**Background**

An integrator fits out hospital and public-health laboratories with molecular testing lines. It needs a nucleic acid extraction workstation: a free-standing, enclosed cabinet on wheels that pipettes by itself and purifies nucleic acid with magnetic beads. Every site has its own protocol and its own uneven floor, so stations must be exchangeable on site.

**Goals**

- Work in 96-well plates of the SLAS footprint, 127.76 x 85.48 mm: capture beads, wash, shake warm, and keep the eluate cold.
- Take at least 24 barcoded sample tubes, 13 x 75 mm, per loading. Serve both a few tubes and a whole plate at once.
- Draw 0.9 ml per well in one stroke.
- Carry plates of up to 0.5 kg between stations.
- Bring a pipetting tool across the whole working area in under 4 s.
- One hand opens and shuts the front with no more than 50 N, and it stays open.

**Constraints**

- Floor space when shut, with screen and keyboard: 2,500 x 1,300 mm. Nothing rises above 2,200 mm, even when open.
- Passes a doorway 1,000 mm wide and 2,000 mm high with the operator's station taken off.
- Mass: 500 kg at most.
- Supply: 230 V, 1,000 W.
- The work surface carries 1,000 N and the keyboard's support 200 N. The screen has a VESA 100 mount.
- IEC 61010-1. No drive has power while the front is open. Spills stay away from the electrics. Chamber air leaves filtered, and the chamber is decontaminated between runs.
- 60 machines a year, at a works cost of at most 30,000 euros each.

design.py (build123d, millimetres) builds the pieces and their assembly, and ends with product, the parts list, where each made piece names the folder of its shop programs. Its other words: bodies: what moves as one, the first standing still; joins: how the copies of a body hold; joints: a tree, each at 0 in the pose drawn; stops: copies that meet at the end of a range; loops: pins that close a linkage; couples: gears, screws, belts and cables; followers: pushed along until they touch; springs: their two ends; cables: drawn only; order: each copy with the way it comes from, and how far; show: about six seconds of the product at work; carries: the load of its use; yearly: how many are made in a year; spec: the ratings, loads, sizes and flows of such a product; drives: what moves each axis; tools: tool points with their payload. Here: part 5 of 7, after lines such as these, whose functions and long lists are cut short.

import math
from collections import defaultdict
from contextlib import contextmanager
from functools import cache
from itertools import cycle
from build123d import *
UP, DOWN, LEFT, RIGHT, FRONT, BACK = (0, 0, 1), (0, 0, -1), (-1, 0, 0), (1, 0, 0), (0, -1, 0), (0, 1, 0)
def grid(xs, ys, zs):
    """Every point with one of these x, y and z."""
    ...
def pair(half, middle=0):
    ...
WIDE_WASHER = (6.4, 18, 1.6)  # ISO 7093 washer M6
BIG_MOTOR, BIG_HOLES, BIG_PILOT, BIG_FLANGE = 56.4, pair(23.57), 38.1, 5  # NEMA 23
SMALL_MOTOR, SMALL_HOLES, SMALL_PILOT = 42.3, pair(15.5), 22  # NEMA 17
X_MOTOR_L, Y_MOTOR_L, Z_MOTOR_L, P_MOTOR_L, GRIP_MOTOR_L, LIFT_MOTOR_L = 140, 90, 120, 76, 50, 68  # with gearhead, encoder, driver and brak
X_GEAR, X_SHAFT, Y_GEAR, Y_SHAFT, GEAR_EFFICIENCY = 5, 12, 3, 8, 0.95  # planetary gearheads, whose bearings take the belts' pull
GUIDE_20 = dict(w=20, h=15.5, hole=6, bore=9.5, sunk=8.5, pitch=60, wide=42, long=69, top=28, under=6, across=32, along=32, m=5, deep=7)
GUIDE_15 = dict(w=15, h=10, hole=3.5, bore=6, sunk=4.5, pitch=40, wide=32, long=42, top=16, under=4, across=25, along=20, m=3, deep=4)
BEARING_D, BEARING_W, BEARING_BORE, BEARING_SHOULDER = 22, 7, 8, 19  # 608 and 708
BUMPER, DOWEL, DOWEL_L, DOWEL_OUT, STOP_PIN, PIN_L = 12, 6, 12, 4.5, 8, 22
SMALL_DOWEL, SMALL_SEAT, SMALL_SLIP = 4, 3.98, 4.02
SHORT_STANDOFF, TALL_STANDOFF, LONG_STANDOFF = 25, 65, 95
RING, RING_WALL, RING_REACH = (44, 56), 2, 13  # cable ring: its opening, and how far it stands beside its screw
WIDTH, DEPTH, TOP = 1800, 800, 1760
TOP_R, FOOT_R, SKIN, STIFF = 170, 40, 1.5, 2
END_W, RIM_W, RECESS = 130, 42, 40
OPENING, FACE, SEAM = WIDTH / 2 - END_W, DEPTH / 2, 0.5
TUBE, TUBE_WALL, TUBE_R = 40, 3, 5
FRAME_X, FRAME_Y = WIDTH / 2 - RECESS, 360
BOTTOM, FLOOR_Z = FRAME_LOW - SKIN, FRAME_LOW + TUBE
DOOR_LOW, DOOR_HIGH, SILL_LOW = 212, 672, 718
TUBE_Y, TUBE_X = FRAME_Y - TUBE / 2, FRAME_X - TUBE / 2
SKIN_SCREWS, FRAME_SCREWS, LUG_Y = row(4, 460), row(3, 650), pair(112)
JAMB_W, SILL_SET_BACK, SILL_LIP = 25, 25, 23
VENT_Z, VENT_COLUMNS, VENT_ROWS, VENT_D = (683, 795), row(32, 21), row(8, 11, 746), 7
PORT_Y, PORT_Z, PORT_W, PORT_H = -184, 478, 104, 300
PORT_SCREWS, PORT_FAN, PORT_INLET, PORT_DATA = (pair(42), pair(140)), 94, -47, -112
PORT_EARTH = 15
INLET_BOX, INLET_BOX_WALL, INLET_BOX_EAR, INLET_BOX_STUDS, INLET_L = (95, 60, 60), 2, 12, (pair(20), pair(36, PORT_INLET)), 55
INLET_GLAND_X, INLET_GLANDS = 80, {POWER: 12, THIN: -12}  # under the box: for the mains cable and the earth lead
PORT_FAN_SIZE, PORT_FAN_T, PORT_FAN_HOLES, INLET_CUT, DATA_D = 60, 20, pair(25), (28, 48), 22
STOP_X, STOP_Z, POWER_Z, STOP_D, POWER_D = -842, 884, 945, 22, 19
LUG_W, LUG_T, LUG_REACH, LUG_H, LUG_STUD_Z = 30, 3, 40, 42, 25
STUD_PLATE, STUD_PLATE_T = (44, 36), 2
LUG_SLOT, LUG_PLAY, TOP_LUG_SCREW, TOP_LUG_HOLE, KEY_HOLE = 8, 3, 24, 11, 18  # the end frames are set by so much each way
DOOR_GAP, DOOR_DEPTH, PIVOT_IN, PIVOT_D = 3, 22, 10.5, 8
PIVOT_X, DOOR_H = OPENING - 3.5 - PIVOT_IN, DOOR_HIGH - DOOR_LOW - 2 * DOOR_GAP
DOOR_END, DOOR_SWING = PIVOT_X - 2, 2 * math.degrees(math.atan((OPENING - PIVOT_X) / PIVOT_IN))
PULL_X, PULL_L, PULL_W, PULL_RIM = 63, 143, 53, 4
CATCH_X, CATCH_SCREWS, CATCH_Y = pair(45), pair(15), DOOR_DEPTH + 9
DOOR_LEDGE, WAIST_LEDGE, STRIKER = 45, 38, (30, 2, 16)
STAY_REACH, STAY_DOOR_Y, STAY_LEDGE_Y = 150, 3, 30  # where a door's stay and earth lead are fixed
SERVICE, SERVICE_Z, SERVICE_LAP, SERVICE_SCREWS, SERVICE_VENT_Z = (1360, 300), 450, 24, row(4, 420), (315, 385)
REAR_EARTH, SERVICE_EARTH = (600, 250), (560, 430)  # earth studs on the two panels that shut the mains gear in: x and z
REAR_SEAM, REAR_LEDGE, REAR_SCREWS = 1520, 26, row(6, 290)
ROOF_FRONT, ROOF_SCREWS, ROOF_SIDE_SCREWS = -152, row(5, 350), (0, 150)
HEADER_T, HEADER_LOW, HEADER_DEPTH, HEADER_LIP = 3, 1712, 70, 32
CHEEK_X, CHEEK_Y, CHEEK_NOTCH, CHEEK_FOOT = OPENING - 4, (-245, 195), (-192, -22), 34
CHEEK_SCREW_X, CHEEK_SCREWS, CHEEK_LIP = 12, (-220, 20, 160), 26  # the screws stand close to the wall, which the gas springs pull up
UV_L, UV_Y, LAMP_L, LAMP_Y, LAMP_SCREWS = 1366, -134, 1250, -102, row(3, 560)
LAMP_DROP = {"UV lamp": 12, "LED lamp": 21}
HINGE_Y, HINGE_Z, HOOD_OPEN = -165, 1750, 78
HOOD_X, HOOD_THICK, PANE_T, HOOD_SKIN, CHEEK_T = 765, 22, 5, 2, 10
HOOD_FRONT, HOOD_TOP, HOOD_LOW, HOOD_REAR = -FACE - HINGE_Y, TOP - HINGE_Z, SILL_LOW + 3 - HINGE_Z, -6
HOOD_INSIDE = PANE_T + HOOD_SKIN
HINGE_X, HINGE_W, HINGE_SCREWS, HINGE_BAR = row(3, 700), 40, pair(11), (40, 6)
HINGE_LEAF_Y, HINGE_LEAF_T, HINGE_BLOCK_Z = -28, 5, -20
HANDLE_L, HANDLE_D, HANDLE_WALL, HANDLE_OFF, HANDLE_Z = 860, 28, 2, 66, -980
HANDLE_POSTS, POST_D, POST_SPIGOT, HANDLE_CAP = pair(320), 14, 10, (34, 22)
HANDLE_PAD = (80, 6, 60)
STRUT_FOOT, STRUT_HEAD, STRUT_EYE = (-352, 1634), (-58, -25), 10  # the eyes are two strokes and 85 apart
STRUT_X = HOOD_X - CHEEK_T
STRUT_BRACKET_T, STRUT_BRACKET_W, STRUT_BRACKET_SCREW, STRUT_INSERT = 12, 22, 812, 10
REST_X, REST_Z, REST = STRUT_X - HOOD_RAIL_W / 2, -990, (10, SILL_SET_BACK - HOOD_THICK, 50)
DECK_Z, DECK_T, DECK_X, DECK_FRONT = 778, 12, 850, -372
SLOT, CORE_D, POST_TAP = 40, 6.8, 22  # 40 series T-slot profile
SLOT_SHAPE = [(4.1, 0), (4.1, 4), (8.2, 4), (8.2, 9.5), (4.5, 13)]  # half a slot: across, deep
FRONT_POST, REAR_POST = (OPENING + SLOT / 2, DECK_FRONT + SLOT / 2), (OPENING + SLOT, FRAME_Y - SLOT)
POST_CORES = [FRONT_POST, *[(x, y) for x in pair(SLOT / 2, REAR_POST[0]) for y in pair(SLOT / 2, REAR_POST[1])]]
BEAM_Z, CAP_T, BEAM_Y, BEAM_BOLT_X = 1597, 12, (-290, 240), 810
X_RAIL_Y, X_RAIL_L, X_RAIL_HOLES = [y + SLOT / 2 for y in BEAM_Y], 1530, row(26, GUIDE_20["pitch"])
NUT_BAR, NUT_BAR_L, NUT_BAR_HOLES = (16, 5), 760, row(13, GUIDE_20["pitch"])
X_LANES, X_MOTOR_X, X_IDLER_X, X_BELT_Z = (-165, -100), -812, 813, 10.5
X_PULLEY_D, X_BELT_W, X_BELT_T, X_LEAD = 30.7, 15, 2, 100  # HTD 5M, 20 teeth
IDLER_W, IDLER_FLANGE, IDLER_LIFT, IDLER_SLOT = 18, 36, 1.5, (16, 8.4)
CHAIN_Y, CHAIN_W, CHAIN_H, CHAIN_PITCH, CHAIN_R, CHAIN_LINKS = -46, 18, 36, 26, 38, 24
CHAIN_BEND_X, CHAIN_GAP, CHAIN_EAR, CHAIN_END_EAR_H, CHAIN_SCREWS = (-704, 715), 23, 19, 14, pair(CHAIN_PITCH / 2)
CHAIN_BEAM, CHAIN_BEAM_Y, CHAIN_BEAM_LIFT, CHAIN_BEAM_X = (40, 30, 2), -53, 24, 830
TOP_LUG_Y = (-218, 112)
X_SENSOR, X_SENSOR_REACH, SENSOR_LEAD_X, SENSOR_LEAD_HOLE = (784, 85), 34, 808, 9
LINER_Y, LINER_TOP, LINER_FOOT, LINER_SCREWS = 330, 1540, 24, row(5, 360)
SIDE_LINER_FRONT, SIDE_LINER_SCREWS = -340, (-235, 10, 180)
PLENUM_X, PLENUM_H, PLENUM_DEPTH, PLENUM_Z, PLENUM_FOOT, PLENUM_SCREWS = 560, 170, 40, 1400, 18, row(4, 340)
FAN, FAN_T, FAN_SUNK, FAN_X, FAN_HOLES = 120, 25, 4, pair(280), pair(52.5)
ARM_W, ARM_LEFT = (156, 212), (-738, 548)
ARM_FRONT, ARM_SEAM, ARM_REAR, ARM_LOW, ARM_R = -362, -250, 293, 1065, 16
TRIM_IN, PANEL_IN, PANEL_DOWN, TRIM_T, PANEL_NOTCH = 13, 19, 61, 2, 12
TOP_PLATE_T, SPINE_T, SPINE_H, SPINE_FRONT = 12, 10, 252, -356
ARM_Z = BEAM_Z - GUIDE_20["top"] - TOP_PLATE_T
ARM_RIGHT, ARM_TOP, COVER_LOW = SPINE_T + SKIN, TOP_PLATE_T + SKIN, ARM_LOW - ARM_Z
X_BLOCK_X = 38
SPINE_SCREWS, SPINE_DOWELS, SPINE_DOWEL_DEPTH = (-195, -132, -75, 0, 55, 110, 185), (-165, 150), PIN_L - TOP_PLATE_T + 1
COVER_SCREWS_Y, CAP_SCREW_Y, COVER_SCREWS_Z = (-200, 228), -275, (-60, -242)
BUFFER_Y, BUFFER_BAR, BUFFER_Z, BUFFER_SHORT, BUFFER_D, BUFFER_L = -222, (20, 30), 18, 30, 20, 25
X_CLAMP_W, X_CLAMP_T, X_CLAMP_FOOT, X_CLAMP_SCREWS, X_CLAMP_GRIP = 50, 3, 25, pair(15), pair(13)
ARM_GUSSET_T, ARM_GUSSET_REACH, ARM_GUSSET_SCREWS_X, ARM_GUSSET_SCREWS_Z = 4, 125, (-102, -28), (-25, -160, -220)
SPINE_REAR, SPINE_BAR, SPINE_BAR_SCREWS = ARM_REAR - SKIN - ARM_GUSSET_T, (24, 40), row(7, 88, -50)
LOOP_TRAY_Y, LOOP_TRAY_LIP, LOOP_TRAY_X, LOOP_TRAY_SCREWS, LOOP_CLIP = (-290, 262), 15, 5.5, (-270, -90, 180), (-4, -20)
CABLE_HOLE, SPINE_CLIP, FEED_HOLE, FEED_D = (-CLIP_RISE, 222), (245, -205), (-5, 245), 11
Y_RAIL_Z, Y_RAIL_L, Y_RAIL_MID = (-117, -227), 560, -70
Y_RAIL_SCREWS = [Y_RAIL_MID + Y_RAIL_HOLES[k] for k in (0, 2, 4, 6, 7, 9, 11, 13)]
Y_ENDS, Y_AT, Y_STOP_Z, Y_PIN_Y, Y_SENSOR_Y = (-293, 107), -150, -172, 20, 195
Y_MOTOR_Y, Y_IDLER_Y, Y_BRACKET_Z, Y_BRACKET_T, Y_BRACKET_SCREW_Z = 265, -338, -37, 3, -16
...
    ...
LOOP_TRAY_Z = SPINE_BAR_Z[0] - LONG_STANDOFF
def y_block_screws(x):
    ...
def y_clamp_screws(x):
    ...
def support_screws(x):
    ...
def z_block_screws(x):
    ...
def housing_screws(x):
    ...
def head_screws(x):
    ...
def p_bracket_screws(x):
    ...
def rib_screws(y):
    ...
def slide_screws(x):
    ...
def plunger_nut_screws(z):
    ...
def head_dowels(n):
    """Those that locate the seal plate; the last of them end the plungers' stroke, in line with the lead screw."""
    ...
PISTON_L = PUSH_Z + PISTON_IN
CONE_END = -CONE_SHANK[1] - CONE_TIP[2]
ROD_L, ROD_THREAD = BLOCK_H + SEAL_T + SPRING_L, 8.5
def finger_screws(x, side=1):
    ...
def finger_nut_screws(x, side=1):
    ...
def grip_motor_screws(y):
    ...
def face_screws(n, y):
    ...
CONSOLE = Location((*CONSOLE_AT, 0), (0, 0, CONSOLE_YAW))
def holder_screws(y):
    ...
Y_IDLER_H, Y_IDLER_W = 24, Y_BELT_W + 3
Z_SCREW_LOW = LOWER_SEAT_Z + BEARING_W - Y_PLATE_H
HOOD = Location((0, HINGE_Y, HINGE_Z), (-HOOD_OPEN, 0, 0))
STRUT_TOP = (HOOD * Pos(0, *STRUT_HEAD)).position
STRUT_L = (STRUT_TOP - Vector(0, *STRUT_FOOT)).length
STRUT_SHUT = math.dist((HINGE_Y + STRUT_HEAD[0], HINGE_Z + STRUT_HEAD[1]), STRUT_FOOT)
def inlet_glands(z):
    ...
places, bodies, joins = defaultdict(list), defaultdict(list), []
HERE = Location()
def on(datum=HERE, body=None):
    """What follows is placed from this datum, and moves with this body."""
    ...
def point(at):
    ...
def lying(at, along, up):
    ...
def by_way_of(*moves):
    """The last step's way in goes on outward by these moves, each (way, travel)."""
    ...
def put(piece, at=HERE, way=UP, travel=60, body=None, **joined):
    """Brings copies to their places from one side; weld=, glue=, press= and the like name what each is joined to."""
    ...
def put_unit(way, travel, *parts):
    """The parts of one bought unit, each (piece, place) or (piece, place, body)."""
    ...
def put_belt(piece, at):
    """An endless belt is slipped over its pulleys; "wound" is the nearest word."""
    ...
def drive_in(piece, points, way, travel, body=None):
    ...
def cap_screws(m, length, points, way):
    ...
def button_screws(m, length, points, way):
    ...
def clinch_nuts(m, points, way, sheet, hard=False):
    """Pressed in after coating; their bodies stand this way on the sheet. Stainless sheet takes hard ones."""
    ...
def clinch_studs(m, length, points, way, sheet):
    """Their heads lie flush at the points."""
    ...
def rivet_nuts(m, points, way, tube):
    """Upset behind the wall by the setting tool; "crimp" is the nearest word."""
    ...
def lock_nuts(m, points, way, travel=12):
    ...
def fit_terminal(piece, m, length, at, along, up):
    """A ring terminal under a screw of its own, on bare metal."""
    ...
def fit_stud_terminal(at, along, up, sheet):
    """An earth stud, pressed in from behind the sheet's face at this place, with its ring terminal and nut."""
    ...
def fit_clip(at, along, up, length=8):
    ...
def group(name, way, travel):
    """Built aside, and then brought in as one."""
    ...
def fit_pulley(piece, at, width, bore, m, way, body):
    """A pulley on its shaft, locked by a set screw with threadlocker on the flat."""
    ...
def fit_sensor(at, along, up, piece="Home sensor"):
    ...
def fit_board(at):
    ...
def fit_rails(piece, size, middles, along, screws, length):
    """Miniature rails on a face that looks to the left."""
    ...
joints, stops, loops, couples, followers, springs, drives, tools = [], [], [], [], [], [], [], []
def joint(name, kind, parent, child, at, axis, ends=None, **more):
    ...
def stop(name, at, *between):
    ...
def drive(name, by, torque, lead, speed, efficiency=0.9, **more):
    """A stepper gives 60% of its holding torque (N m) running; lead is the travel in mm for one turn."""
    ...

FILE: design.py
def fit_gantry():
    """From the top face of the cap plates."""
    caps = put("Motor cap plate", (-CAP_X, 0, 0)), put("Idler cap plate", (CAP_X, 0, 0))
    put("Strut bracket", [lying((s * STRUT_X, FRONT_POST[1], 0), (s, 0, 0), UP) for s in (-1, 1)])
    button_screws(8, 30, both_ends(level(POST_CORES[1:], 0)), DOWN)
    button_screws(8, 40, both_ends([(*FRONT_POST, STRUT_BRACKET_T)]), DOWN)
    button_screws(6, 20, both_ends([(STRUT_BRACKET_SCREW, FRONT_POST[1], STRUT_BRACKET_T)]), DOWN)
    for side, cap in zip((-1, 1), caps):
        fit_sensor((side * X_SENSOR[0], X_SENSOR[1], -CAP_T), (-side, 0, 0), DOWN, "Long home sensor")
        put("Small grommet", (side * SENSOR_LEAD_X, X_SENSOR[1], 0), UP, 20, press=cap)
    g = GUIDE_20
    for k, (y, rail_y) in enumerate(zip(BEAM_Y, X_RAIL_Y)):
        with group(f"beam {k + 1}", UP, 100):
            put("X beam", (0, y, SLOT / 2))
            put("Nut bar", grid(pair(X_RAIL_HOLES[-1] - NUT_BAR_HOLES[-1]), rail_y, SLOT_SHAPE[1][1]), RIGHT, WIDTH)
            rail = put("X rail", lying((0, rail_y, 0), RIGHT, DOWN), DOWN)
            cap_screws(5, 16, grid(X_RAIL_HOLES, rail_y, g["sunk"] - g["h"]), UP)
            put("Rail cap", grid(X_RAIL_HOLES, rail_y, -g["h"]), DOWN, 5, press=rail)
            for n, way in enumerate((LEFT, RIGHT)):
                put("X block", [lying((x, rail_y, 0), RIGHT, DOWN) for x in pair(X_BLOCK_X, ARM_LEFT[n] + ARM_W[n] / 2)], way, 300, f"x{n + 1}")
        put("Washer M8", grid(pair(BEAM_BOLT_X), pair(SLOT / 2, y), SLOT), UP, 10)
        cap_screws(8, 50, grid(pair(BEAM_BOLT_X), pair(SLOT / 2, y), SLOT + 1.6), DOWN)


def fit_x_drive(n):
    """From the top face of the cap plates."""
    x, y = f"x{n + 1}", X_LANES[n]
    with on(Pos(X_MOTOR_X, y, -CAP_T)):
        with group(f"{x} motor", DOWN, 60):
            motor = put_unit(UP, 60, ("X motor", HERE), ("X motor rotor", HERE, f"{x} motor"))
            pulley = fit_pulley("X pulley", (0, 0, CAP_T + X_BELT_Z), X_BELT_W, X_SHAFT, 4, UP, f"{x} motor")
        cap_screws(5, 12, grid(BIG_HOLES, BIG_HOLES, -BIG_FLANGE), UP)
        by_way_of((DOWN, X_MOTOR_L + 20), (LEFT, 150))
        joint(f"{x} motor", "hinge", "frame", f"{x} motor", (0, 0, 0), UP)
    with on(Pos(X_IDLER_X, y, 0)):
        put("Idler spacer")
        low = IDLER_LIFT + IDLER_LIP
        with group(f"{x} idler", UP, 40):
            idler = put("X idler", (0, 0, IDLER_LIFT), body=f"{x} idler")
            for z in (low, low + BEARING_W):
                outer, _ = put_unit(UP, 30, ("Bearing outer ring", (0, 0, z), f"{x} idler"), ("Bearing inner ring", (0, 0, z)))
                joins.append([outer, idler[0], "press"])
        cap_screws(8, 45, [(0, 0, low + 2 * BEARING_W)], DOWN)
        put("Washer M8", (0, 0, -CAP_T - 1.6), DOWN, 20)
        lock_nuts(8, [(0, 0, -CAP_T - 1.6)], DOWN, 20)
        drive_in("Set screw M6x30", [(-4 - 30, 0, -CAP_T / 2)], RIGHT, 45)
        joint(f"{x} idler", "hinge", "frame", f"{x} idler", (0, 0, X_BELT_Z), UP)
    belt = put_belt("X belt", (X_MOTOR_X, y, X_BELT_Z))
    with on(Pos(ARM_LEFT[n] + ARM_W[n] / 2, x_belt_back(n), X_BELT_Z), x):
        clamp = put("X belt clamp", lying((0, 0, 0), RIGHT, BACK), BACK, 10)
        button_screws(4, 10, grid(X_CLAMP_SCREWS, 5, X_CLAMP_GRIP), FRONT)
    couples.append({"follows": f"{x} motor", "drive": x, "ratio": 360 / X_LEAD, "between": [pulley, clamp[0]], "belt": belt})
    couples.append({"follows": f"{x} idler", "drive": f"{x} motor", "between": [idler[0], pulley], "belt": belt})
    drive(x, motor, 1.2 * X_GEAR * GEAR_EFFICIENCY, X_LEAD, (500, 400)[n])


def fit_gripper():
    """From the head's datum."""
    x, z = GRIP_SCREW
    fit_rails("Gripper rail", 9, [(-HEAD_X, 0, GRIP_RAIL_Z)], BACK, grid(-HEAD_X, GRIP_RAIL_HOLES, GRIP_RAIL_Z), 8)
    jaws = {1: "rear jaw", -1: "front jaw"}
    sliders = [put("Gripper block", lying((-HEAD_X, s * (JAW_Y + GRIP_AT), GRIP_RAIL_Z), BACK, LEFT), (0, s, 0), 50, body)[0] for s, body in jaws.items()]
    face = lying((x, GRIP_FLANGE_Y + GRIP_FLANGE_T, z), RIGHT, FRONT)
    with group("gripper drive", LEFT, 40):
        bracket = put("Gripper bracket")
        case, screw, *nuts = put_unit(BACK, 120, ("Gripper motor", face), ("Gripper screw", face, "gripper screw"),
                                      *[("Gripper nut", (x, s * (JAW_Y + GRIP_AT), z), body) for s, body in jaws.items()])
        cap_screws(2.5, 6, grip_motor_screws(GRIP_FLANGE_Y + 2.7), BACK)
    cap_screws(3, 12, grid(-HEAD_X - GRIP_FLANGE_T, GRIP_BRACKET_SCREWS, GRIP_BRACKET_Z), RIGHT)
    for s, body in jaws.items():
        with on(Pos(0, s * GRIP_AT, 0), body):
            finger = put("Rear finger" if s > 0 else "Front finger", HERE, LEFT, 110)
            button_screws(3, 5, finger_screws(FINGER_X - FINGER_T, s), RIGHT)
            button_screws(3, 10, finger_nut_screws(FINGER_X - FINGER_T, s), RIGHT)
            pad = put("Finger pad", (0, s * (FINGER_Y - PAD[1] / 2), FINGER_LOW), DOWN, 20, glue=finger)
    joint("grip", "slide", "z2", "rear jaw", (-HEAD_X, JAW_Y, GRIP_RAIL_Z), BACK, (-GRIP_AT, GRIP_TRAVEL - GRIP_AT))
    joint("front jaw", "slide", "z2", "front jaw", (-HEAD_X, -JAW_Y, GRIP_RAIL_Z), FRONT, (-GRIP_AT, GRIP_TRAVEL - GRIP_AT))
    joint("gripper screw", "hinge", "z2", "gripper screw", (x, GRIP_FLANGE_Y, z), BACK)
    couples.append({"follows": "gripper screw", "drive": "grip", "ratio": -360 / GRIP_LEAD, "between": [screw, nuts[0]], "unit": True})
    couples.append({"follows": "front jaw", "drive": "gripper screw", "ratio": -GRIP_LEAD / 360, "between": [nuts[1], screw], "unit": True})
    stop("grip", -GRIP_AT, *sliders)
    stop("grip", GRIP_TRAVEL - GRIP_AT, "Rear finger-1", bracket[0])
    drive("grip", (case, screw), 0.1, GRIP_LEAD, 15, 0.12)
    tools.append({"on": pad[0], "at": point((0, 0, FINGER_LOW + PAD[2] / 2)), "payload_kg": 0.5})


def fit_head(n):
    """From the head's datum."""
    head, kind, z, p, eject = HEADS[n], ("8 channel", "96 channel")[n], f"z{n + 1}", f"p{n + 1}", f"eject{n + 1}"
    block = put(f"{kind} block")
    cones = put("Tip cone", level(head["wells"], -BLOCK_H), DOWN, 12, press=block)  # sealed with retaining compound
    for points, length, top in head_dowels(n):
        pins = put(f"Dowel {SMALL_DOWEL}x{length}", level(points, top - length), UP, 15, press=block)
    put("O-ring", level(head["wells"], O_RING / 2 - O_RING_SEAT[1]), UP, 5)
    put(f"{kind} seal plate", HERE, UP, 35)
    button_screws(3, 10, level(head["screws"], SEAL_T), DOWN)
    for (x, y), spring in zip(head["rods"], put("Ejector spring", level(head["rods"], SEAL_T), UP, 25)):
        springs.append({"copy": spring, "from": [z, point((x, y, SEAL_T))], "to": [eject, point((x, y, SEAL_T + SPRING_L))]})
    with on(body=eject):
        put("Push rod", level(head["rods"], -BLOCK_H), UP, 110)
        put("Washer M3", level(head["rods"], ROD_L - BLOCK_H), UP, 10)
        rods = cap_screws(3, 8, level(head["rods"], ROD_L - BLOCK_H + ROD_WASHER[2]), DOWN)  # with threadlocker, as the two below
        ejector = put(f"{kind} ejector", (0, 0, -BLOCK_H), DOWN, 25)
        button_screws(3, 8, level(head["rods"], -BLOCK_H - EJECTOR_T), UP)
    if n:
        fit_gripper()
    with on(body=p):
        with group(f"pistons {n + 1}", UP, 20):  # they centre themselves in the seal plate before the push plate is screwed on
            plate = put(f"{kind} piston plate", (0, 0, PISTON_PLATE_Z))
            put("Piston", level(head["wells"], PUSH_Z), UP, PISTON_L + 5)
        with group(f"plunger {n + 1}", UP, 20):
            slide = put("Plunger slide", (0, 0, PUSH_Z + PISTON_PLATE_T))
            push = put(f"{kind} push plate", (0, 0, PUSH_Z), DOWN, 20)
            cap_screws(4, 12, grid(*SLIDE_SCREWS, PUSH_Z + 4.5), UP)
            nut = put("Plunger nut", (0, 0, P_NUT_Z - HEAD_Z), UP, 70)
            cap_screws(3, 12, plunger_nut_screws(P_NUT_Z - HEAD_Z + P_NUT_FLANGE[1]), DOWN)  # with threadlocker
        cap_screws(3, 16, level(head["screws"], PUSH_Z + PISTON_PLATE_T), DOWN)
    stop(p, -P_TRAVEL, (push, plate)[n][0], pins[0])
    joint(eject, "slide", z, eject, (*head["rods"][0], -BLOCK_H / 2), UP, (-EJECT - 1, 0))
    followers.append({"joint": eject, "between": [rods[0], plate[0]], "toward": 1})
    stop(eject, 0, ejector[0], block[0])
    tools.append({"on": cones[0], "at": point((sum(head["x"]) / 2, 0, CONE_END - BLOCK_H)), "payload_kg": (0.05, 0.2)[n]})
    return slide[0], nut[0]


def fit_z_carriage(n):
    """From the Z plate's datum; gives its stop pin."""
    z, p, g = f"z{n + 1}", f"p{n + 1}", GUIDE_15
    plate = put("Z plate")
    z_pin = put("Stop pin", facing((0, Z_STOP_Y, Z_PIN_Z), RIGHT), RIGHT, 20, press=plate)
    put("Dowel", [facing(at, LEFT) for at in grid(DOWEL_L - DOWEL_OUT, HEAD_DOWELS, HEAD_Z + HEAD_DOWEL_Z)], LEFT, 20, press=plate)
    put("Guide block", [lying(at, UP, LEFT) for at in grid(-Z_FACE, Z_RAIL_Y, Z_BLOCKS)], RIGHT, 20)
    cap_screws(3, 8, z_block_screws(3.5), RIGHT)
    fit_rails("Plunger rail", 15, [(0, 0, P_RAIL_MID)], UP, grid(0, 0, [P_RAIL_MID + v for v in P_RAIL_HOLES]), 12)
    put("Guide block", lying((0, 0, P_BLOCK_Z), UP, LEFT), UP, 60, p)
    fit_sensor((0, *P_SENSOR), UP, LEFT)
    with on(Pos(-HEAD_X, 0, HEAD_Z)), group(f"head {n + 1}", LEFT, 40):
        slide, nut = fit_head(n)
    button_screws(4, 14, head_screws(Z_PLATE_T), LEFT)
    with on(Pos(-HEAD_X, 0, SLIDE_LOW), p):
        cap_screws(3, 35, slide_screws(SLIDE_FACES[1]), RIGHT)
    bracket = put("Plunger bracket", (-HEAD_X, 0, P_BRACKET_Z), UP, 80)
    button_screws(5, 20, p_bracket_screws(Z_PLATE_T), LEFT)
    with on(Pos(-HEAD_X, 0, 0)):
        face = lying((0, 0, P_BRACKET_Z), LEFT, DOWN)
        case, screw = put_unit(UP, 160, ("Plunger motor", face), ("Plunger screw", face, f"{p} screw"))
        cap_screws(5, 12, grid(BIG_HOLES, BIG_HOLES, P_BRACKET_Z + BIG_FLANGE), DOWN)
        joint(f"{p} screw", "hinge", z, f"{p} screw", (0, 0, P_BRACKET_Z), UP)
    for side in (-1, 1):
        put("Z rib", (0, side * (Z_PLATE_Y + RIB_T / 2), 0), (0, side, 0), 20)
        button_screws(4, 12, rib_screws(side * (Z_PLATE_Y + RIB_T)), (0, -side, 0))
    fit_clip((RIB_CLIP[0], Z_PLATE_Y + RIB_T, RIB_CLIP[1]), DOWN, BACK, 6)
    joint(p, "slide", z, p, (-g["h"], 0, P_BLOCK_Z), UP, (-P_TRAVEL, 0))
    couples.append({"follows": f"{p} screw", "drive": p, "ratio": -360 / P_LEAD, "between": [screw, nut], "unit": True})
    stop(p, 0, slide, bracket[0])
    drive(p, (case, screw), 1.2, P_LEAD, (30, 20)[n], 0.3)
    return z_pin[0]


def fit_z_drive(n):
    """From the Y plate's datum."""
    y, z, kind = f"y{n + 1}", f"z{n + 1}", ("Fast", "Slow")[n]
    turning, nut_z = f"{z} screw", HOUSING_TOP - HOUSING_H - Z_PLATE_DOWN
    with on(Pos(Z_SCREW_X, Z_SCREW_Y, 0)):
        with group(f"{z} drive", LEFT, 30):
            screw, nut = put_unit(UP, 60, (f"{kind} ball screw", HERE, turning), (f"{kind} ball nut", (0, 0, nut_z), z))
            with on(body=z):
                put("Nut housing", (0, 0, nut_z + HOUSING_H), UP, 110)
                cap_screws(4, 16, grid(NUT_HOLES, NUT_HOLES, nut_z - NUT_FLANGE_T), UP)
            with group(f"{z} bearing", UP, 60):
                put("Upper support")
                _, inner = put_unit(UP, 30, ("Fixed bearing outer ring", (0, 0, -2 * BEARING_W)), ("Fixed bearing inner ring", (0, 0, -2 * BEARING_W), turning))
            put("Bearing nut", HERE, UP, 35, turning)
            put("Bearing retainer")
            button_screws(3, 8, grid(RETAINER_SCREWS, 0, RETAINER_T), DOWN)
            driven = fit_pulley("Ball screw pulley", (0, 0, Z_BELT_Z), Z_BELT_W, Z_PULLEY_SEAT, 4, UP, turning)
            low = (0, 0, Z_SCREW_LOW - BEARING_W)
            _, inner = put_unit(DOWN, 20, ("Bearing outer ring", low), ("Bearing inner ring", low, turning))
            joins.append([inner, screw, "press"])
            put("Lower support", (0, 0, -Y_PLATE_H), DOWN, 30)
            with on(Pos(Z_MOTOR_X, Z_MOTOR_Y, -SHELF_T)):
                with group(f"{z} motor", DOWN, 60):
                    motor = put_unit(UP, 60, ("Z motor", HERE), ("Z motor rotor", HERE, f"{z} motor"))
                    pulley = fit_pulley("Z pulley", (0, 0, SHELF_T + Z_BELT_Z), Z_BELT_W, 8, 4, UP, f"{z} motor")
                cap_screws(5, 25, grid(BIG_HOLES, BIG_HOLES, -BIG_FLANGE), UP)
                put("Washer M5", grid(BIG_HOLES, BIG_HOLES, SHELF_T), UP, 15)
                lock_nuts(5, grid(BIG_HOLES, BIG_HOLES, SHELF_T + 1), UP, 15)  # left loose until the belt is on and the motor drawn back
                joint(f"{z} motor", "hinge", y, f"{z} motor", (0, 0, 0), UP)
            belt = put_belt("Z belt", lying((0, 0, Z_BELT_Z), (Z_MOTOR_X, Z_MOTOR_Y, 0), UP))
        by_way_of((BACK, 200), (LEFT, 200))
        joint(turning, "hinge", y, turning, (0, 0, -BEARING_W), UP)
    cap_screws(5, 70, support_screws(-SUPPORT_DEPTH), RIGHT)
    with on(Pos(Z_FACE, 0, -Z_PLATE_DOWN), z):
        cap_screws(4, 40, housing_screws(-HOUSING_DEPTH), RIGHT)
    put("Screw guard", (-SUPPORT_DEPTH, Z_SCREW_Y, 0), LEFT, 4)
    by_way_of((DOWN, Y_PLATE_H))
    button_screws(3, 6, grid(-SUPPORT_DEPTH - SKIN, Z_SCREW_Y, GUARD_SCREWS_Z), RIGHT)
    couples.append({"follows": turning, "drive": z, "ratio": -360 / Z_LEADS[n], "between": [screw, nut], "unit": True})
    couples.append({"follows": f"{z} motor", "drive": turning, "between": [pulley, driven], "belt": belt})
    drive(z, motor, 1.2, Z_LEADS[n], (200, 100)[n], 0.85, brake=True)


OVER_BARE_DECK = (450, -40)  # the whole Z stroke is free only where no carrier stands

def fit_spine(n):
    """From the arm's datum."""
    x, y, z = f"x{n + 1}", f"y{n + 1}", f"z{n + 1}"
    put("Spine")
    put("Spine bar", HERE, DOWN)
    cap_screws(5, 50, grid(SPINE_T / 2, SPINE_BAR_SCREWS, SPINE_BAR_Z[0]), UP)
    drive_in("Long standoff", grid(LOOP_TRAY_X, LOOP_TRAY_SCREWS, SPINE_BAR_Z[0]), UP, 12)
    with on(Pos(0, 0, LOOP_TRAY_Z)):
        with group(f"{y} loop tray", DOWN, 30):
            clinch_nuts(4, [(*LOOP_CLIP, -SKIN)], DOWN, put("Loop tray"))
            fit_clip((*LOOP_CLIP, 0), BACK, UP)
        button_screws(4, 8, grid(LOOP_TRAY_X, LOOP_TRAY_SCREWS, -SKIN), UP)
    fit_rails("Y rail", 15, grid(0, Y_RAIL_MID, Y_RAIL_Z), BACK, grid(0, Y_RAIL_SCREWS, Y_RAIL_Z), 12)
    put("Guide block", [lying(at, BACK, LEFT) for at in grid(0, [Y_AT + v for v in Y_BLOCKS], Y_RAIL_Z)], FRONT, 350, y)
    y_bumpers = drive_in("Stop post", grid(0, Y_STOPS, Y_STOP_Z), RIGHT, 12)
    fit_clip((0, *SPINE_CLIP), DOWN, LEFT)
    fit_sensor((0, Y_SENSOR_Y, Y_STOP_Z), BACK, LEFT)
    put("Y motor bracket", (0, Y_MOTOR_Y, Y_BRACKET_Z), LEFT)
    with group(f"{y} idler bracket", LEFT, 60):
        clinch_nuts(5, [(Y_BELT_X, Y_IDLER_Y, Y_BRACKET_Z)], DOWN, put("Y idler bracket", (0, Y_IDLER_Y, Y_BRACKET_Z)))
    button_screws(4, 10, y_bracket_screws(-Y_BRACKET_T), RIGHT)
    with on(Location((Y_BELT_X, Y_MOTOR_Y, Y_BRACKET_Z), (0, 0, 180))):
        motor = put_unit(DOWN, 40, ("Y motor", HERE), ("Y motor rotor", HERE, f"{y} motor"))
        button_screws(3, 6, grid(SMALL_HOLES, SMALL_HOLES, Y_BRACKET_T), DOWN)
        pulley = fit_pulley("Y pulley", (0, 0, Y_BELT_Z - Y_BRACKET_Z), Y_BELT_W, Y_SHAFT, 3, UP, f"{y} motor")
        joint(f"{y} motor", "hinge", x, f"{y} motor", (0, 0, 0), UP)
    foot = Y_BRACKET_Z + Y_BRACKET_T
    _, idler = put_unit(UP, 30, ("Y idler sleeve", (Y_BELT_X, Y_IDLER_Y, foot)), ("Y idler", (Y_BELT_X, Y_IDLER_Y, Y_BELT_Z), f"{y} idler"))
    cap_screws(5, 30, [(Y_BELT_X, Y_IDLER_Y, foot + Y_IDLER_H)], DOWN)
    joint(f"{y} idler", "hinge", x, f"{y} idler", (Y_BELT_X, Y_IDLER_Y, Y_BELT_Z), UP)
    carriage = Pos(Y_FACE, Y_AT, -Y_PLATE_DOWN)
    with on(carriage, y):
        with group(f"{y} plate", LEFT, 40):
            y_pin = put("Stop pin", facing((2, Y_PIN_Y, Y_STOP_Z + Y_PLATE_DOWN), RIGHT), RIGHT, 20, press=put("Y plate"))
            fit_clip((Y_PLATE_T, *Y_CLIP), BACK, RIGHT)
        cap_screws(3, 10, y_block_screws(3.5), RIGHT)
    belt = put_belt("Y belt", lying((Y_BELT_X, Y_IDLER_Y, Y_BELT_Z), BACK, UP))
    with on(carriage, y):
        clamp = put("Y belt clamp", lying((0, sum(Y_EAR) / 2, Y_BELT_Z + Y_PLATE_DOWN), BACK, LEFT), LEFT, 6)
        button_screws(3, 10, y_clamp_screws(-3), RIGHT)
        fit_rails("Z rail", 15, grid(0, Z_RAIL_Y, Z_RAIL_MID), UP, grid(0, Z_RAIL_Y, Z_RAIL_SCREWS), 12)
        z_bumpers = drive_in("Stop post", [(0, Z_STOP_Y, Z_STOPS[0])], RIGHT, 12)
        fit_sensor((0, *Z_SENSOR), UP, LEFT)
        with on(Pos(Z_FACE, 0, -Z_PLATE_DOWN), z), group(f"{z} carriage", DOWN, Y_PLATE_H + 20):
            z_pin = fit_z_carriage(n)
        z_bumpers += drive_in("Stop post", [(0, Z_STOP_Y, Z_STOPS[1])], RIGHT, 12)
        fit_z_drive(n)
        fit_board(lying((0, *BOARD_AT), BACK, LEFT))
        drive_in("Tall standoff", [(0, *WING_CLIP)], RIGHT, 12)
        fit_clip((-TALL_STANDOFF, *WING_CLIP), DOWN, LEFT)
        joint(y, "slide", x, y, (-Y_FACE, Y_BLOCKS[0], Y_RAIL_Z[0] + Y_PLATE_DOWN), BACK, [v - Y_AT for v in Y_ENDS])
        joint(z, "slide", y, z, (0, Z_RAIL_Y[0], Z_BLOCKS[0] - Z_PLATE_DOWN), UP, (-Z_TRAVEL, 0), after={x: OVER_BARE_DECK[n]})
    for k in (0, 1):
        stop(y, Y_ENDS[k] - Y_AT, y_pin[0], y_bumpers[k])
        stop(z, -k * Z_TRAVEL, z_pin, z_bumpers[k])
    couples.append({"follows": f"{y} motor", "drive": y, "ratio": 360 / Y_LEAD, "between": [pulley, clamp[0]], "belt": belt})
    couples.append({"follows": f"{y} idler", "drive": f"{y} motor", "between": [idler, pulley], "belt": belt})
    drive(y, motor, 0.25 * Y_GEAR * GEAR_EFFICIENCY, Y_LEAD, (400, 300)[n])


ARMS = [Pos(ARM_LEFT[n] + ARM_W[n] - ARM_RIGHT, 0, ARM_Z) for n in (0, 1)]
BUFFER_OUT = BUFFER_L - BUFFER_SHORT / 2
ARM_GAP = ARM_LEFT[1] - ARM_LEFT[0] - ARM_W[0] - 2 * BUFFER_OUT
X_LEFT_END = -OPENING - ARM_LEFT[0] + BUFFER_OUT
X_ENDS = ((X_LEFT_END, ARM_GAP), (X_LEFT_END - ARM_GAP, OPENING - ARM_LEFT[1] - ARM_W[1] - BUFFER_OUT))
CHAIN_END_LIFT = LONG_STANDOFF, SHORT_STANDOFF


def fit_arm(n):
    """From the arm's datum; gives its two buffers."""
    side, x, t = ("Left", "Right")[n], f"x{n + 1}", TOP_PLATE_T
    with group(f"{x} carriage", DOWN, 200):
        plate = put(f"{side} top plate")
        put(f"{side} buffer bar", (arm_middle(n), BUFFER_Y, t))
        cap_screws(5, 40, buffer_screws(n, t + BUFFER_BAR[1]), DOWN)
        buffers = [drive_in("Bumper", [(arm_middle(n) + s * (ARM_W[n] - BUFFER_SHORT) / 2, BUFFER_Y, t + BUFFER_Z)], (-s, 0, 0), 12)[0] for s in (-1, 1)]
        put("Grommet", (*CABLE_HOLE, t), UP, 20, press=plate)
        with on(Pos(arm_middle(n), x_belt_back(n), t)), group(f"{x} belt bracket", UP, 60):
            clinch_nuts(4, x_clamp_screws(-X_CLAMP_T), FRONT, put("X belt bracket"))
        button_screws(5, 12, x_clamp_foot(n, t + X_CLAMP_T), DOWN)
        put(("Long standoff", "Short standoff")[n], chain_end_screws(n, t), UP, 15)
    drive_in("Cap screw M5x12", x_block_screws(n, 6), UP, 40)
    with group(f"arm {n + 1}", FRONT, DEPTH):
        fit_spine(n)
    put("Long dowel", grid(SPINE_T / 2, SPINE_DOWELS, t - PIN_L), UP, 25, press=plate)
    cap_screws(5, 20, grid(SPINE_T / 2, SPINE_SCREWS, t), DOWN)
    for name, (y, way) in zip(("Front", "Rear"), SPINE_ENDS):
        put(f"{name} arm gusset", HERE, (0, -way[1], 0), 30)
        drive_in("Countersunk screw M4x12", sum(gusset_screws(y - way[1] * ARM_GUSSET_T), []), way, 14)
    joint(x, "slide", "frame", x, (arm_middle(n), X_RAIL_Y[0], t + GUIDE_20["top"]), RIGHT, X_ENDS[n], **({"after": {"x1": X_LEFT_END}} if n else {}))
    return buffers


def fit_arm_covers(n):
    """From the arm's datum."""
    side = ("Left", "Right")[n]
    put(f"{side} arm cover", HERE, LEFT, 25)
    button_screws(3, 8, cover_top_screws(n, ARM_TOP), DOWN)
    button_screws(3, 10, grid(SPINE_T / 2, ARM_REAR, COVER_SCREWS_Z), FRONT)
    put("Spine cover", (SPINE_T, 0, 0), RIGHT, 5)
    by_way_of((FRONT, DEPTH))
    button_screws(3, 8, grid(ARM_RIGHT, COVER_SCREWS_Y, COVER_SCREWS_Z), LEFT)
    with group(f"arm front {n + 1}", FRONT, 150):
        clinch_nuts(3, face_screws(n, ARM_FRONT + 2 * SKIN), BACK, put(f"{side} arm cap"))
        with on(Pos(arm_middle(n), ARM_FRONT, COVER_LOW)):
            face = put(f"{side} arm face", HERE, FRONT)
            trim = put(f"{side} arm trim", HERE, FRONT, glue=face)
            put(f"{side} arm panel", (0, -TRIM_T, 0), FRONT, glue=trim)
        button_screws(3, 5, face_screws(n, ARM_FRONT), BACK)
    button_screws(3, 8, nose_screws(n, ARM_TOP), DOWN)
    button_screws(3, 8, grid(ARM_RIGHT, CAP_SCREW_Y, COVER_SCREWS_Z), LEFT)


def chain_place(n, x, y, z):
    """The left arm's chain is the right one turned over."""
    return Location((x, y, z), (0, 180 - 180 * n, 0))


def fit_chains():
    """From the top face of the cap plates; the left arm's chain lies on a shelf over the beam, the right arm's on one under it."""
    h, low = CHAIN_BEAM[1], CHAIN_BEAM_LIFT
    put("Beam spacer", grid(pair(CHAIN_BEAM_X), CHAIN_BEAM_Y, 0))
    with group("chain beam", UP, 100):
        beam = put("Chain beam", (0, CHAIN_BEAM_Y, low + h / 2))[0]
        rivet_nuts(4, shelf_screws(low + h), UP, beam)
        rivet_nuts(4, shelf_screws(low), DOWN, beam)
        put("Shelf spacer", shelf_screws(CHAIN_SHELF_Z[1]), DOWN, 20)
        for n, z in enumerate(CHAIN_SHELF_Z):
            with group(f"chain {n + 1}", (UP, DOWN)[n], 60):
                clinch_nuts(4, chain_screws(n, z - STIFF), DOWN, put("Chain shelf", (0, 0, z)))
                put("Drag chain", chain_place(n, CHAIN_BEND_X[n], CHAIN_Y + CHAIN_R, z + CHAIN_H / 2))
                cap_screws(4, 40, chain_screws(n, z + CHAIN_H), DOWN)
        button_screws(4, 12, shelf_screws(CHAIN_SHELF_Z[0]), DOWN)
        cap_screws(4, 50, shelf_screws(CHAIN_SHELF_Z[1] - STIFF), UP)
    drive_in("Cap screw M6x35", grid(pair(CHAIN_BEAM_X), CHAIN_BEAM_Y, low + CHAIN_BEAM[2]), DOWN, 65)


def fit_chain_end(n):
    """From the arm's datum."""
    foot = TOP_PLATE_T + CHAIN_END_LIFT[n]
    put("Chain end", chain_place(n, *chain_end(n), foot + CHAIN_END_EAR_H / 2), (RIGHT, LEFT)[n], 60)
    by_way_of((UP, 10), (BACK, 60), (UP, 150))
    cap_screws(4, 20, chain_end_screws(n, foot + CHAIN_END_EAR_H), DOWN)


def fit_liners():
    """From the deck."""
    for side in (-1, 1):
        put(("Left side liner", "Right side liner")[side > 0], (side * (DECK_X + SKIN / 2), 0, 0), (side, 0, 0))
        button_screws(4, 8, grid(side * (DECK_X + SKIN), SIDE_LINER_SCREWS, SIDE_LINER_Z), (-side, 0, 0))
    with group("rear liner", BACK, 150):
        liner = put("Rear liner", (0, LINER_Y, 0))
        clinch_nuts(3, liner_top_screws(LINER_Y + LINER_REAR - SKIN), FRONT, liner, hard=True)
        with on(Pos(0, LINER_Y + SKIN, PLENUM_Z - DECK_Z)):
            clinch_studs(3, 8, plenum_screws(-SKIN), BACK, liner)
            put("HEPA filter", HERE, BACK)
            with group("plenum", BACK, 60):
                clinch_nuts(3, fan_screws(PLENUM_DEPTH - SKIN), FRONT, put("Plenum"), hard=True)
            lock_nuts(3, plenum_screws(SKIN), BACK)
            put("Exhaust fan", [lying((x, PLENUM_DEPTH, 0), RIGHT, BACK) for x in FAN_X], BACK)
            button_screws(3, 25, fan_screws(PLENUM_DEPTH + FAN_T - FAN_SUNK), FRONT)
    button_screws(4, 10, liner_foot_screws(SKIN), DOWN)
    put("Sill", (0, SILL_SET_BACK - FACE, 0), FRONT)
    button_screws(4, 10, grid(SKIN_SCREWS, SILL_SET_BACK + SILL_LIP - 9 - FACE, SKIN), DOWN)
    put("Hood switch", [Location((*at, SKIN), (0, 0, 90)) for at in SWITCHES_AT])
    button_screws(3, 12, switch_screws(SKIN + 3), DOWN)


def fit_canopy():
    with group("canopy", UP, 150):
        header = put("Header", (0, ROOF_FRONT, TOP))
        cheeks = [put(f"{name} canopy cheek", (side * CHEEK_X, 0, BEAM_Z), (side, 0, 0), weld=header) for name, side in (("Left", -1), ("Right", 1))]
        for side, cheek in zip((-1, 1), cheeks):
            clinch_nuts(4, grid(side * (CHEEK_X - CHEEK_LIP + 11), ROOF_SIDE_SCREWS, TOP - SKIN - STIFF), DOWN, cheek)
        with on(Pos(0, ROOF_FRONT, TOP)):
            clinch_nuts(4, roof_screws(-SKIN - HEADER_T)[:len(ROOF_SCREWS)], DOWN, header)
            clinch_nuts(4, lamp_screws(HEADER_LOW + HEADER_T - TOP), UP, header)
            clinch_nuts(5, hinge_block_screws(HEADER_T), BACK, header)
        for name, y in (("UV lamp", UV_Y), ("LED lamp", LAMP_Y)):
            put(f"{name} batten", (0, y, HEADER_LOW), DOWN)
            button_screws(4, 8, grid(LAMP_SCREWS, y, HEADER_LOW - 2), UP)
            put(f"{name} tube", (0, y, HEADER_LOW - LAMP_DROP[name]), DOWN)
    button_screws(6, 12, grid(pair(CHEEK_X + CHEEK_SCREW_X), CHEEK_SCREWS, BEAM_Z + STIFF), DOWN)


def fasten_lugs(fastener, points, way, *moves):
    """A wide washer over each slot, and a screw or nut on it; both come from this way."""
    for piece, lift in (("Wide washer", 0), (fastener, WIDE_WASHER[2])):
        put(piece, [facing(at, way) * Pos(0, 0, lift) for at in points], way, 22)
        by_way_of(*moves)


def fit_end_frame(side):
    """From the end frame's outer face; the right one is the left one turned about."""
    name, about_z = ("Left", "Right")[side > 0], Rot(0, 0, 180)
    top_lugs, out = [-side * y for y in TOP_LUG_Y], ((RIGHT, 120), ((0, side, 0), DEPTH))
    upper_studs, top_studs = grid(RECESS, LUG_Y, SILL_LOW - LUG_STUD_Z), grid(RECESS, top_lugs, BEAM_Z + LUG_STUD_Z)
    lug_back = RECESS + STUD_PLATE_T

    put("Upper lug", [lying(at, RIGHT, DOWN) for at in grid(lug_back, LUG_Y, SILL_LOW)], LEFT)
    fasten_lugs("Button screw M6x16", grid(RECESS + TUBE / 2, LUG_Y, SILL_LOW - LUG_T), DOWN, (DOWN, 40), (LEFT, 100))
    with group(f"{name.lower()} end", LEFT, 200):
        panel = put(f"{name} side panel", (RECESS - SKIN, 0, 0))
        put("Frame lug", grid(RECESS, LUG_Y, FLOOR_Z), RIGHT, weld=panel)
        for k, at in enumerate(upper_studs + top_studs):
            with on(lying(at, BACK, RIGHT)), group(f"{name.lower()} stud plate {k + 1}", UP, 20):
                clinch_studs(6, 16, [(0, 0, 0)], UP, put("Stud plate", weld=panel))
        if side < 0:
            put("Backing plate", (RECESS, WALL_Y, BOOM_Z), RIGHT, weld=panel)
        middle = Pos(SKIN + REVEAL_W / 2, 0, 0)
        reveals = put("Reveal", middle, LEFT, weld=panel) + put("Reveal", middle * about_z, LEFT, weld=panel)
        rim = put("Rim", HERE, LEFT, weld=reveals)
        middle, inner = Pos(SKIN + BAND_W / 2, 0, 0), Pos(END_W - SKIN / 2, 0, 0)
        bands = put("Button band" if side < 0 else "Band", middle, RIGHT, 150, weld=rim)
        bands += put("Band", middle * about_z, RIGHT, 150, weld=rim + bands)
        put("Jamb", inner, RIGHT, weld=bands[:1])
        put("Jamb", inner * about_z, RIGHT, weld=bands[1:])
        put("Vent strip", (RECESS - SKIN, 0, VENT_Z[0]), LEFT, glue=panel)  # foam tape
        for y in top_lugs:
            clinch_nuts(6, [(RECESS + TOP_LUG_SCREW, y, BEAM_Z + LUG_T)], UP, put("Top lug", (lug_back, y, BEAM_Z), RIGHT, 20))
        fasten_lugs("Lock nut M6", moved(top_studs, (STUD_PLATE_T + LUG_T, 0)), RIGHT, (RIGHT, 120))  # left loose until the lugs are screwed to the levelled gantry
        if side < 0:
            clinch_nuts(3, port_screws(RECESS), RIGHT, panel)
    fasten_lugs("Button screw M6x16", grid(RECESS + TUBE / 2, LUG_Y, FLOOR_Z + LUG_T), UP, (UP, 250), *out)
    fasten_lugs("Lock nut M6", moved(upper_studs, (STUD_PLATE_T + LUG_T, 0)), RIGHT, (DOWN, 250), *out)
    fasten_lugs("Button screw M6x20", grid(RECESS + TOP_LUG_SCREW, top_lugs, BEAM_Z - CAP_T), DOWN, (DOWN, 560), *out)
    return bands


def fit_controls():
    for name, z in (("Stop button", STOP_Z), ("Power button", POWER_Z)):
        at = facing((STOP_X, -FACE, z), FRONT)
        body, _ = put_unit(FRONT, 60, (f"{name} body", at), (name, at))
        joins.append([body, "Button band-1", "snap"])  # a ring nut behind the sheet holds it, as it does the data socket
    with on(Pos(-FRAME_X - SKIN, PORT_Y, PORT_Z)):
        with group("connector panel", LEFT, INLET_BOX[0] + 60):
            panel = put("Connector panel")
            clinch_studs(3, 30, port_fan_screws(-SKIN), RIGHT, panel)
            fit_stud_terminal((0, 0, PORT_EARTH), FRONT, RIGHT, panel)
            put("Base fan", lying((0, 0, PORT_FAN), BACK, RIGHT), RIGHT)
            lock_nuts(3, port_fan_screws(PORT_FAN_T), RIGHT)
            at = lying((-SKIN, 0, PORT_INLET), FRONT, LEFT)
            inlet, _ = put_unit(LEFT, 70, ("Mains inlet", at), ("Cord clip", at))
            joins.append([inlet, panel[0], "snap"])
            put("Data socket", facing((-SKIN, 0, PORT_DATA), LEFT), LEFT, snap=panel)
            clinch_studs(3, 8, grid(-SKIN, *INLET_BOX_STUDS), RIGHT, panel)
            with on(Pos(0, 0, PORT_INLET)), group("inlet box", RIGHT, 70):
                put("Inlet box")
                for d, at in zip(INLET_GLANDS, inlet_glands(-INLET_BOX[2] / 2)):
                    drive_in(f"Gland {d}", [at], UP, 12)
            lock_nuts(3, grid(INLET_BOX_WALL, *INLET_BOX_STUDS), RIGHT)
        button_screws(3, 6, grid(-SKIN, *PORT_SCREWS), RIGHT)


def fit_panels():
    with on(Location((0, FACE, 0), (0, 0, 180))):
        with group("lower rear panel", FRONT, 100):
            sheet = put("Lower rear panel", (0, 0, BOTTOM))
            clinch_nuts(3, service_screws(SKIN, SERVICE_Z), BACK, sheet)
            clinch_studs(4, 10, ring_studs(0, REAR_RING_Z), BACK, sheet)
            fit_stud_terminal((-REAR_EARTH[0], SKIN, REAR_EARTH[1]), LEFT, BACK, sheet)
        button_screws(5, 12, grid(SKIN_SCREWS, FACE - TUBE_Y, BOTTOM), UP)
        button_screws(5, 12, grid(SKIN_SCREWS, FACE - TUBE_Y, SILL_LOW - SKIN), UP)
        by_way_of((DOWN, 120), (BACK, DEPTH))
        with group("upper rear panel", FRONT, 60):
            clinch_nuts(3, grid(REAR_SCREWS, REAR_LEDGE - 10, SILL_LOW + SKIN), UP, put("Upper rear panel", (0, 0, SILL_LOW)))
        button_screws(3, 6, grid(REAR_SCREWS, REAR_LEDGE - 10, SILL_LOW - SKIN), UP)
        button_screws(3, 6, grid(REAR_SCREWS, 0, REAR_SEAM - 10), BACK)
        put("Cable ring", [lying(at, LEFT, BACK) for at in ring_studs(SKIN, REAR_RING_Z)], BACK, 20)
        by_way_of((DOWN, 100), (BACK, DEPTH))
        lock_nuts(4, ring_studs(SKIN + RING_WALL, REAR_RING_Z), BACK)
        by_way_of((DOWN, 100), (BACK, DEPTH))
    with on(Pos(0, ROOF_FRONT, TOP)):
        put("Roof", HERE, UP, 300)
        button_screws(4, 8, roof_screws(0), DOWN)
        button_screws(3, 6, grid(REAR_SCREWS, FACE - ROOF_FRONT, REAR_SEAM + 9 - TOP), FRONT)
    with on(Pos(0, -FACE, 0)):
        for name, z, ledge, up, screw_z in (("Kick panel", BOTTOM, DOOR_LOW - SKIN, DOWN, BOTTOM), ("Waist rail", DOOR_HIGH, DOOR_HIGH + SKIN, UP, SILL_LOW - SKIN)):
            with group(name.lower(), FRONT, 100):
                sheet = put(name, (0, 0, z))
                clinch_nuts(5, grid(pair(PIVOT_X), PIVOT_IN, ledge), up, sheet)
                clinch_nuts(4, stay_screws(ledge), up, sheet)
                if up == DOWN:
                    clinch_nuts(3, catch_screws(ledge), up, sheet)
                else:
                    clinch_nuts(4, [(WAIST_EARTH, STAY_LEDGE_Y, ledge)], up, sheet)
                    fit_terminal("Earth lug M4", 4, 6, (WAIST_EARTH, STAY_LEDGE_Y, z), BACK, DOWN)
                for at in stay_screws(ledge - up[2] * SKIN):
                    fit_terminal("Stay eye" if up == DOWN else "Earth lug M4", 4, 6, at, BACK, (0, 0, -up[2]))
            button_screws(5, 12, grid(SKIN_SCREWS, FACE - TUBE_Y, screw_z), UP)
            by_way_of((DOWN, 70), (FRONT, 200))
        catches = put("Door catch", grid(CATCH_X, CATCH_Y, DOOR_LOW))
        button_screws(3, 6, catch_screws(DOOR_LOW + 2), DOWN)
    return catches


def fit_door(side, catch, band):
    name = ("left door", "right door")[side > 0]
    with on(lying((side * PIVOT_X, PIVOT_IN - FACE, (DOOR_LOW + DOOR_HIGH) / 2), (-side, 0, 0), (0, 0, -side))):
        with on(body=name), group(name, FRONT, 60):
            door = put("Door")
            put("Door pull", (PIVOT_X - PULL_X, -PIVOT_IN, 0), FRONT, 30, snap=door)
            flange = DOOR_H / 2 - SKIN
            striker = put("Door striker", (PIVOT_X - CATCH_X[1], DOOR_DEPTH - PIVOT_IN, side * (flange - STRIKER[2] / 2)), BACK, 20, weld=door)
            for s, piece in ((side, "Stay eye"), (-side, "Earth lug M4")):
                clinch_studs(4, 10, [(STAY_REACH, STAY_DOOR_Y, s * DOOR_H / 2)], (0, 0, -s), door)
                put(piece, lying((STAY_REACH, STAY_DOOR_Y, s * flange), RIGHT, (0, 0, -s)), (0, 0, -s), 12)
                lock_nuts(4, [(STAY_REACH, STAY_DOOR_Y, s * (flange - 1))], (0, 0, -s))
        put("Door washer", [facing((0, 0, s * DOOR_H / 2), (0, 0, s)) for s in (-1, 1)], FRONT, 30)
        for s in (-1, 1):
            drive_in("Door pivot screw", [(0, 0, s * (DOOR_H / 2 + DOOR_GAP))], (0, 0, s), 20)
            by_way_of(((0, 0, -s), DOOR_H / 2 - 20 + s * side * 80), (BACK, 60), (RIGHT, 120), (BACK, DEPTH))
        joint(name, "hinge", "frame", name, (0, 0, 0), DOWN, (0, round(DOOR_SWING, 1)), holds_by="hand")  # the magnet holds it shut with 40 N
    stop(name, 0, striker[0], catch)
    stop(name, round(DOOR_SWING, 1), door[0], band)  # the wire stay takes the load a few degrees sooner

def fit_hood():
    hinge = Pos(0, HINGE_Y, HINGE_Z)
    put_unit(FRONT, 40, ("Hinge block", [hinge * Pos(x, 0, 0) for x in HINGE_X]), ("Hinge leaf", [HOOD * Pos(x, 0, 0) for x in HINGE_X], "hood"))
    with on(hinge):
        cap_screws(5, 20, grid([x + s for x in HINGE_X for s in HINGE_SCREWS], 1, HINGE_BLOCK_Z), BACK)
    inside = HOOD_FRONT + HOOD_INSIDE
    with on(HOOD, "hood"):
        with group("hood", FRONT, 100):
            skin = put("Hood skin")
            cheeks = [put("Hood cheek", (s * (HOOD_X - CHEEK_T / 2), 0, 0), (s, 0, 0), weld=skin) for s in (-1, 1)]
            rails = [put("Hood rail", (s * REST_X, 0, 0), BACK, 250, weld=skin + cheek)[0] for s, cheek in zip((-1, 1), cheeks)]
            put("Hinge bar", HERE, BACK, weld=skin + cheeks[0] + cheeks[1] + rails)
            cross = put("Hood cross rail", HOOD_CROSS_AT, BACK, 20, weld=skin + rails)
            put("Handle pad", grid(HANDLE_POSTS, inside, HANDLE_Z), BACK, 20, weld=skin + cross)
            for s in (-1, 1):
                drive_in("Thread insert", [(s * STRUT_X, *STRUT_HEAD)], (s, 0, 0), 15)
            put("Hood pane", HERE, (0, -0.7071, 0.7071), glue=skin)  # foam tape, which lets the acrylic grow
            rests = [put("Hood rest", (s * REST_X, HOOD_FRONT + HOOD_THICK, REST_Z), BACK, 20, glue=[rail])[0] for s, rail in zip((-1, 1), rails)]
            for x, rail in zip(pair(REST_X), rails):
                with on(Pos(x, HOOD_FRONT + HOOD_THICK, ARMATURE_Z)):
                    rivet_nuts(4, grid(ARMATURE_SCREWS, 0, 0), BACK, rail)
                    put("Switch magnet", HERE, BACK, 20)
                    drive_in("Security screw", grid(ARMATURE_SCREWS, ARMATURE[1], 0), FRONT, 20)
            with on(Pos(0, HOOD_FRONT - HANDLE_OFF, HANDLE_Z)), group("handle", FRONT, 40):
                tube = put("Handle tube")
                put("Handle post", [facing(at, FRONT) for at in grid(HANDLE_POSTS, HANDLE_OFF + PANE_T, 0)], BACK, 20, weld=tube)
                for s in (-1, 1):
                    put("Handle cap", facing((s * (HANDLE_L / 2 - HANDLE_CAP[1]), 0, 0), (s, 0, 0)), (s, 0, 0), 20, glue=tube)
            button_screws(6, 20, grid(HANDLE_POSTS, inside + HANDLE_PAD[1], HANDLE_Z), FRONT)
        button_screws(5, 10, hinge_leaf_screws(-HINGE_BAR[1] / 2 - HINGE_LEAF_T), UP)
    along, under_hood = tuple((Vector(0, *STRUT_FOOT) - STRUT_TOP).normalized()), ((FRONT, 250), (DOWN, 200), (FRONT, 900))
    for s, name in ((-1, "left strut"), (1, "right strut")):
        x = s * (STRUT_X - STRUT_EYE / 2)
        top, foot = (x, STRUT_TOP.Y, STRUT_TOP.Z), (x, *STRUT_FOOT)
        at = lying(foot, RIGHT, tuple(-v for v in along))
        tube, rod = put_unit((-s, 0, 0), 30, ("Gas spring tube", at, f"{name} tube"), ("Gas spring rod", at, f"{name} rod"))
        by_way_of(*under_hood)
        drive_in("Strut screw", [(s * STRUT_X, *top[1:])], (s, 0, 0), 25, "hood")
        by_way_of(*under_hood)
        drive_in("Strut screw", [(s * STRUT_X, *foot[1:])], (s, 0, 0), 25)
        joint(f"{name} swing", "hinge", "hood", f"{name} rod", top, RIGHT)
        joint(name, "slide", f"{name} rod", f"{name} tube", top, along, (round(STRUT_SHUT - STRUT_L - 0.5, 1), 0))
        loops.append({"between": [f"{name} tube", "frame"], "at": point(foot), "axis": list(RIGHT)})
    joint("hood", "hinge", "frame", "hood", (0, HINGE_Y, HINGE_Z), RIGHT, (0, HOOD_OPEN), holds_by=[tube, rod])
    joints.insert(0, joints.pop())
    stop("hood", 0, rod, tube)
    stop("hood", HOOD_OPEN, rests[0], "Sill-1")


def fit_console():
    wall = Pos(-FRAME_X - SKIN, WALL_Y, BOOM_Z)
    with group("console", LEFT, 100):
        plate = put("Wall plate", wall)
        stub = put("Console stub", lying((wall.position.X - WALL_PLATE[2], WALL_Y, BOOM_Z), FRONT, DOWN), LEFT, weld=plate)
        with on(CONSOLE):
            boom = put("Console boom", (0, COLUMN[1], BOOM_Z), FRONT, weld=stub)
            column = put("Console column", (0, COLUMN[1] / 2, COLUMN_Z[0]), FRONT, weld=boom)
            put("Monitor plate", (0, 0, MONITOR_Z), FRONT, weld=column)
            tray = put("Keyboard tray", (0, 0, COLUMN_Z[0]), DOWN, weld=column)
            put("Tray cross", (0, 0, COLUMN_Z[0] - STIFF), DOWN, weld=tray)
            rivet_nuts(4, [(x, y, z + HOLDER_Z) for x, y, z in holder_screws(0)], FRONT, column[0])
            put("Column grommet", facing((0, 0, MONITOR_LEAD_Z), FRONT), FRONT, 10, press=column)
    button_screws(6, 14, wall_screws(wall.position.X - WALL_PLATE[2]), RIGHT)
    put("Console grommet", facing((-DECK_X, WALL_Y, BOOM_Z), RIGHT), RIGHT, 25, press=plate)
    with on(CONSOLE):
        put("Mouse holder", (0, 0, HOLDER_Z), FRONT)
        button_screws(4, 10, [(x, y, z + HOLDER_Z) for x, y, z in holder_screws(-SKIN)], BACK)
        put_unit(FRONT, 60, ("Monitor", (0, -VESA_T, MONITOR_Z)), ("Screen", (0, -VESA_T, MONITOR_Z)))
        button_screws(4, 10, grid(VESA, 0, [MONITOR_Z + z for z in VESA]), FRONT)
        put("Keyboard", (0, -KEYBOARD[1] / 2 - 25, COLUMN_Z[0]), UP, 40, rests=tray)


def load_labware(seats, track_pins, floor):
    for (kind, at), (nest, place) in seats.items():
        if kind == "plate":
            plate = put("Tip box" if at[1] > 0 else "Bulk reservoir" if at == BULK_AT else "Deep-well plate", place, UP, 70, rests=nest)
            if at == SHAKER_AT:
                stop("plate lock", LOCK_TRAVEL, "Lock jaw-1", plate[0])
        elif kind == "reagent" and at[1] < 0:
            put("Reagent reservoir", place, UP, 30, rests=nest)
    for piece, y in zip(("Tip rack", "Sample tip rack"), TIP_RACK_Y[::-1]):
        put(piece, about(STAND_AT, 0, y, DECK_Z + STAND[2]), UP, 100, rests=["Tip stand-1"])
        by_way_of((FRONT, DEPTH))
    out = RACK_Y + RACK[1] / 2 - TRACK_Y[0]
    for k, x in enumerate(RACK_LANES):
        name = f"sample rack {k + 1}"
        with on(Pos(TRACK_X + x, RACK_Y, DECK_Z + TRACK_FLOOR), name):
            with group(name, FRONT, out + 100):
                rack = put("Sample rack")
                put("Sample tube", grid(0, RACK_TUBES, RACK_FLOOR), UP, 60, rests=rack)
            joint(name, "slide", "frame", name, (0, 0, 0), FRONT, (0, out), lifts_off=True, comes_out=True)
        stop(name, 0, rack[0], track_pins[k])
    put("Waste bin", (*CHUTE_AT, FLOOR_Z + STIFF + BIN_STAND_H), FRONT, DEPTH, rests=["Bin stand-1"])
    tray = put("Spill tray", (*BOTTLE_AT, FLOOR_Z + STIFF), UP, 80, rests=floor)
    by_way_of((FRONT, DEPTH))
    put("Waste bottle", (*BOTTLE_AT, FLOOR_Z + STIFF + 2), UP, 80, rests=tray)
    by_way_of((FRONT, DEPTH))
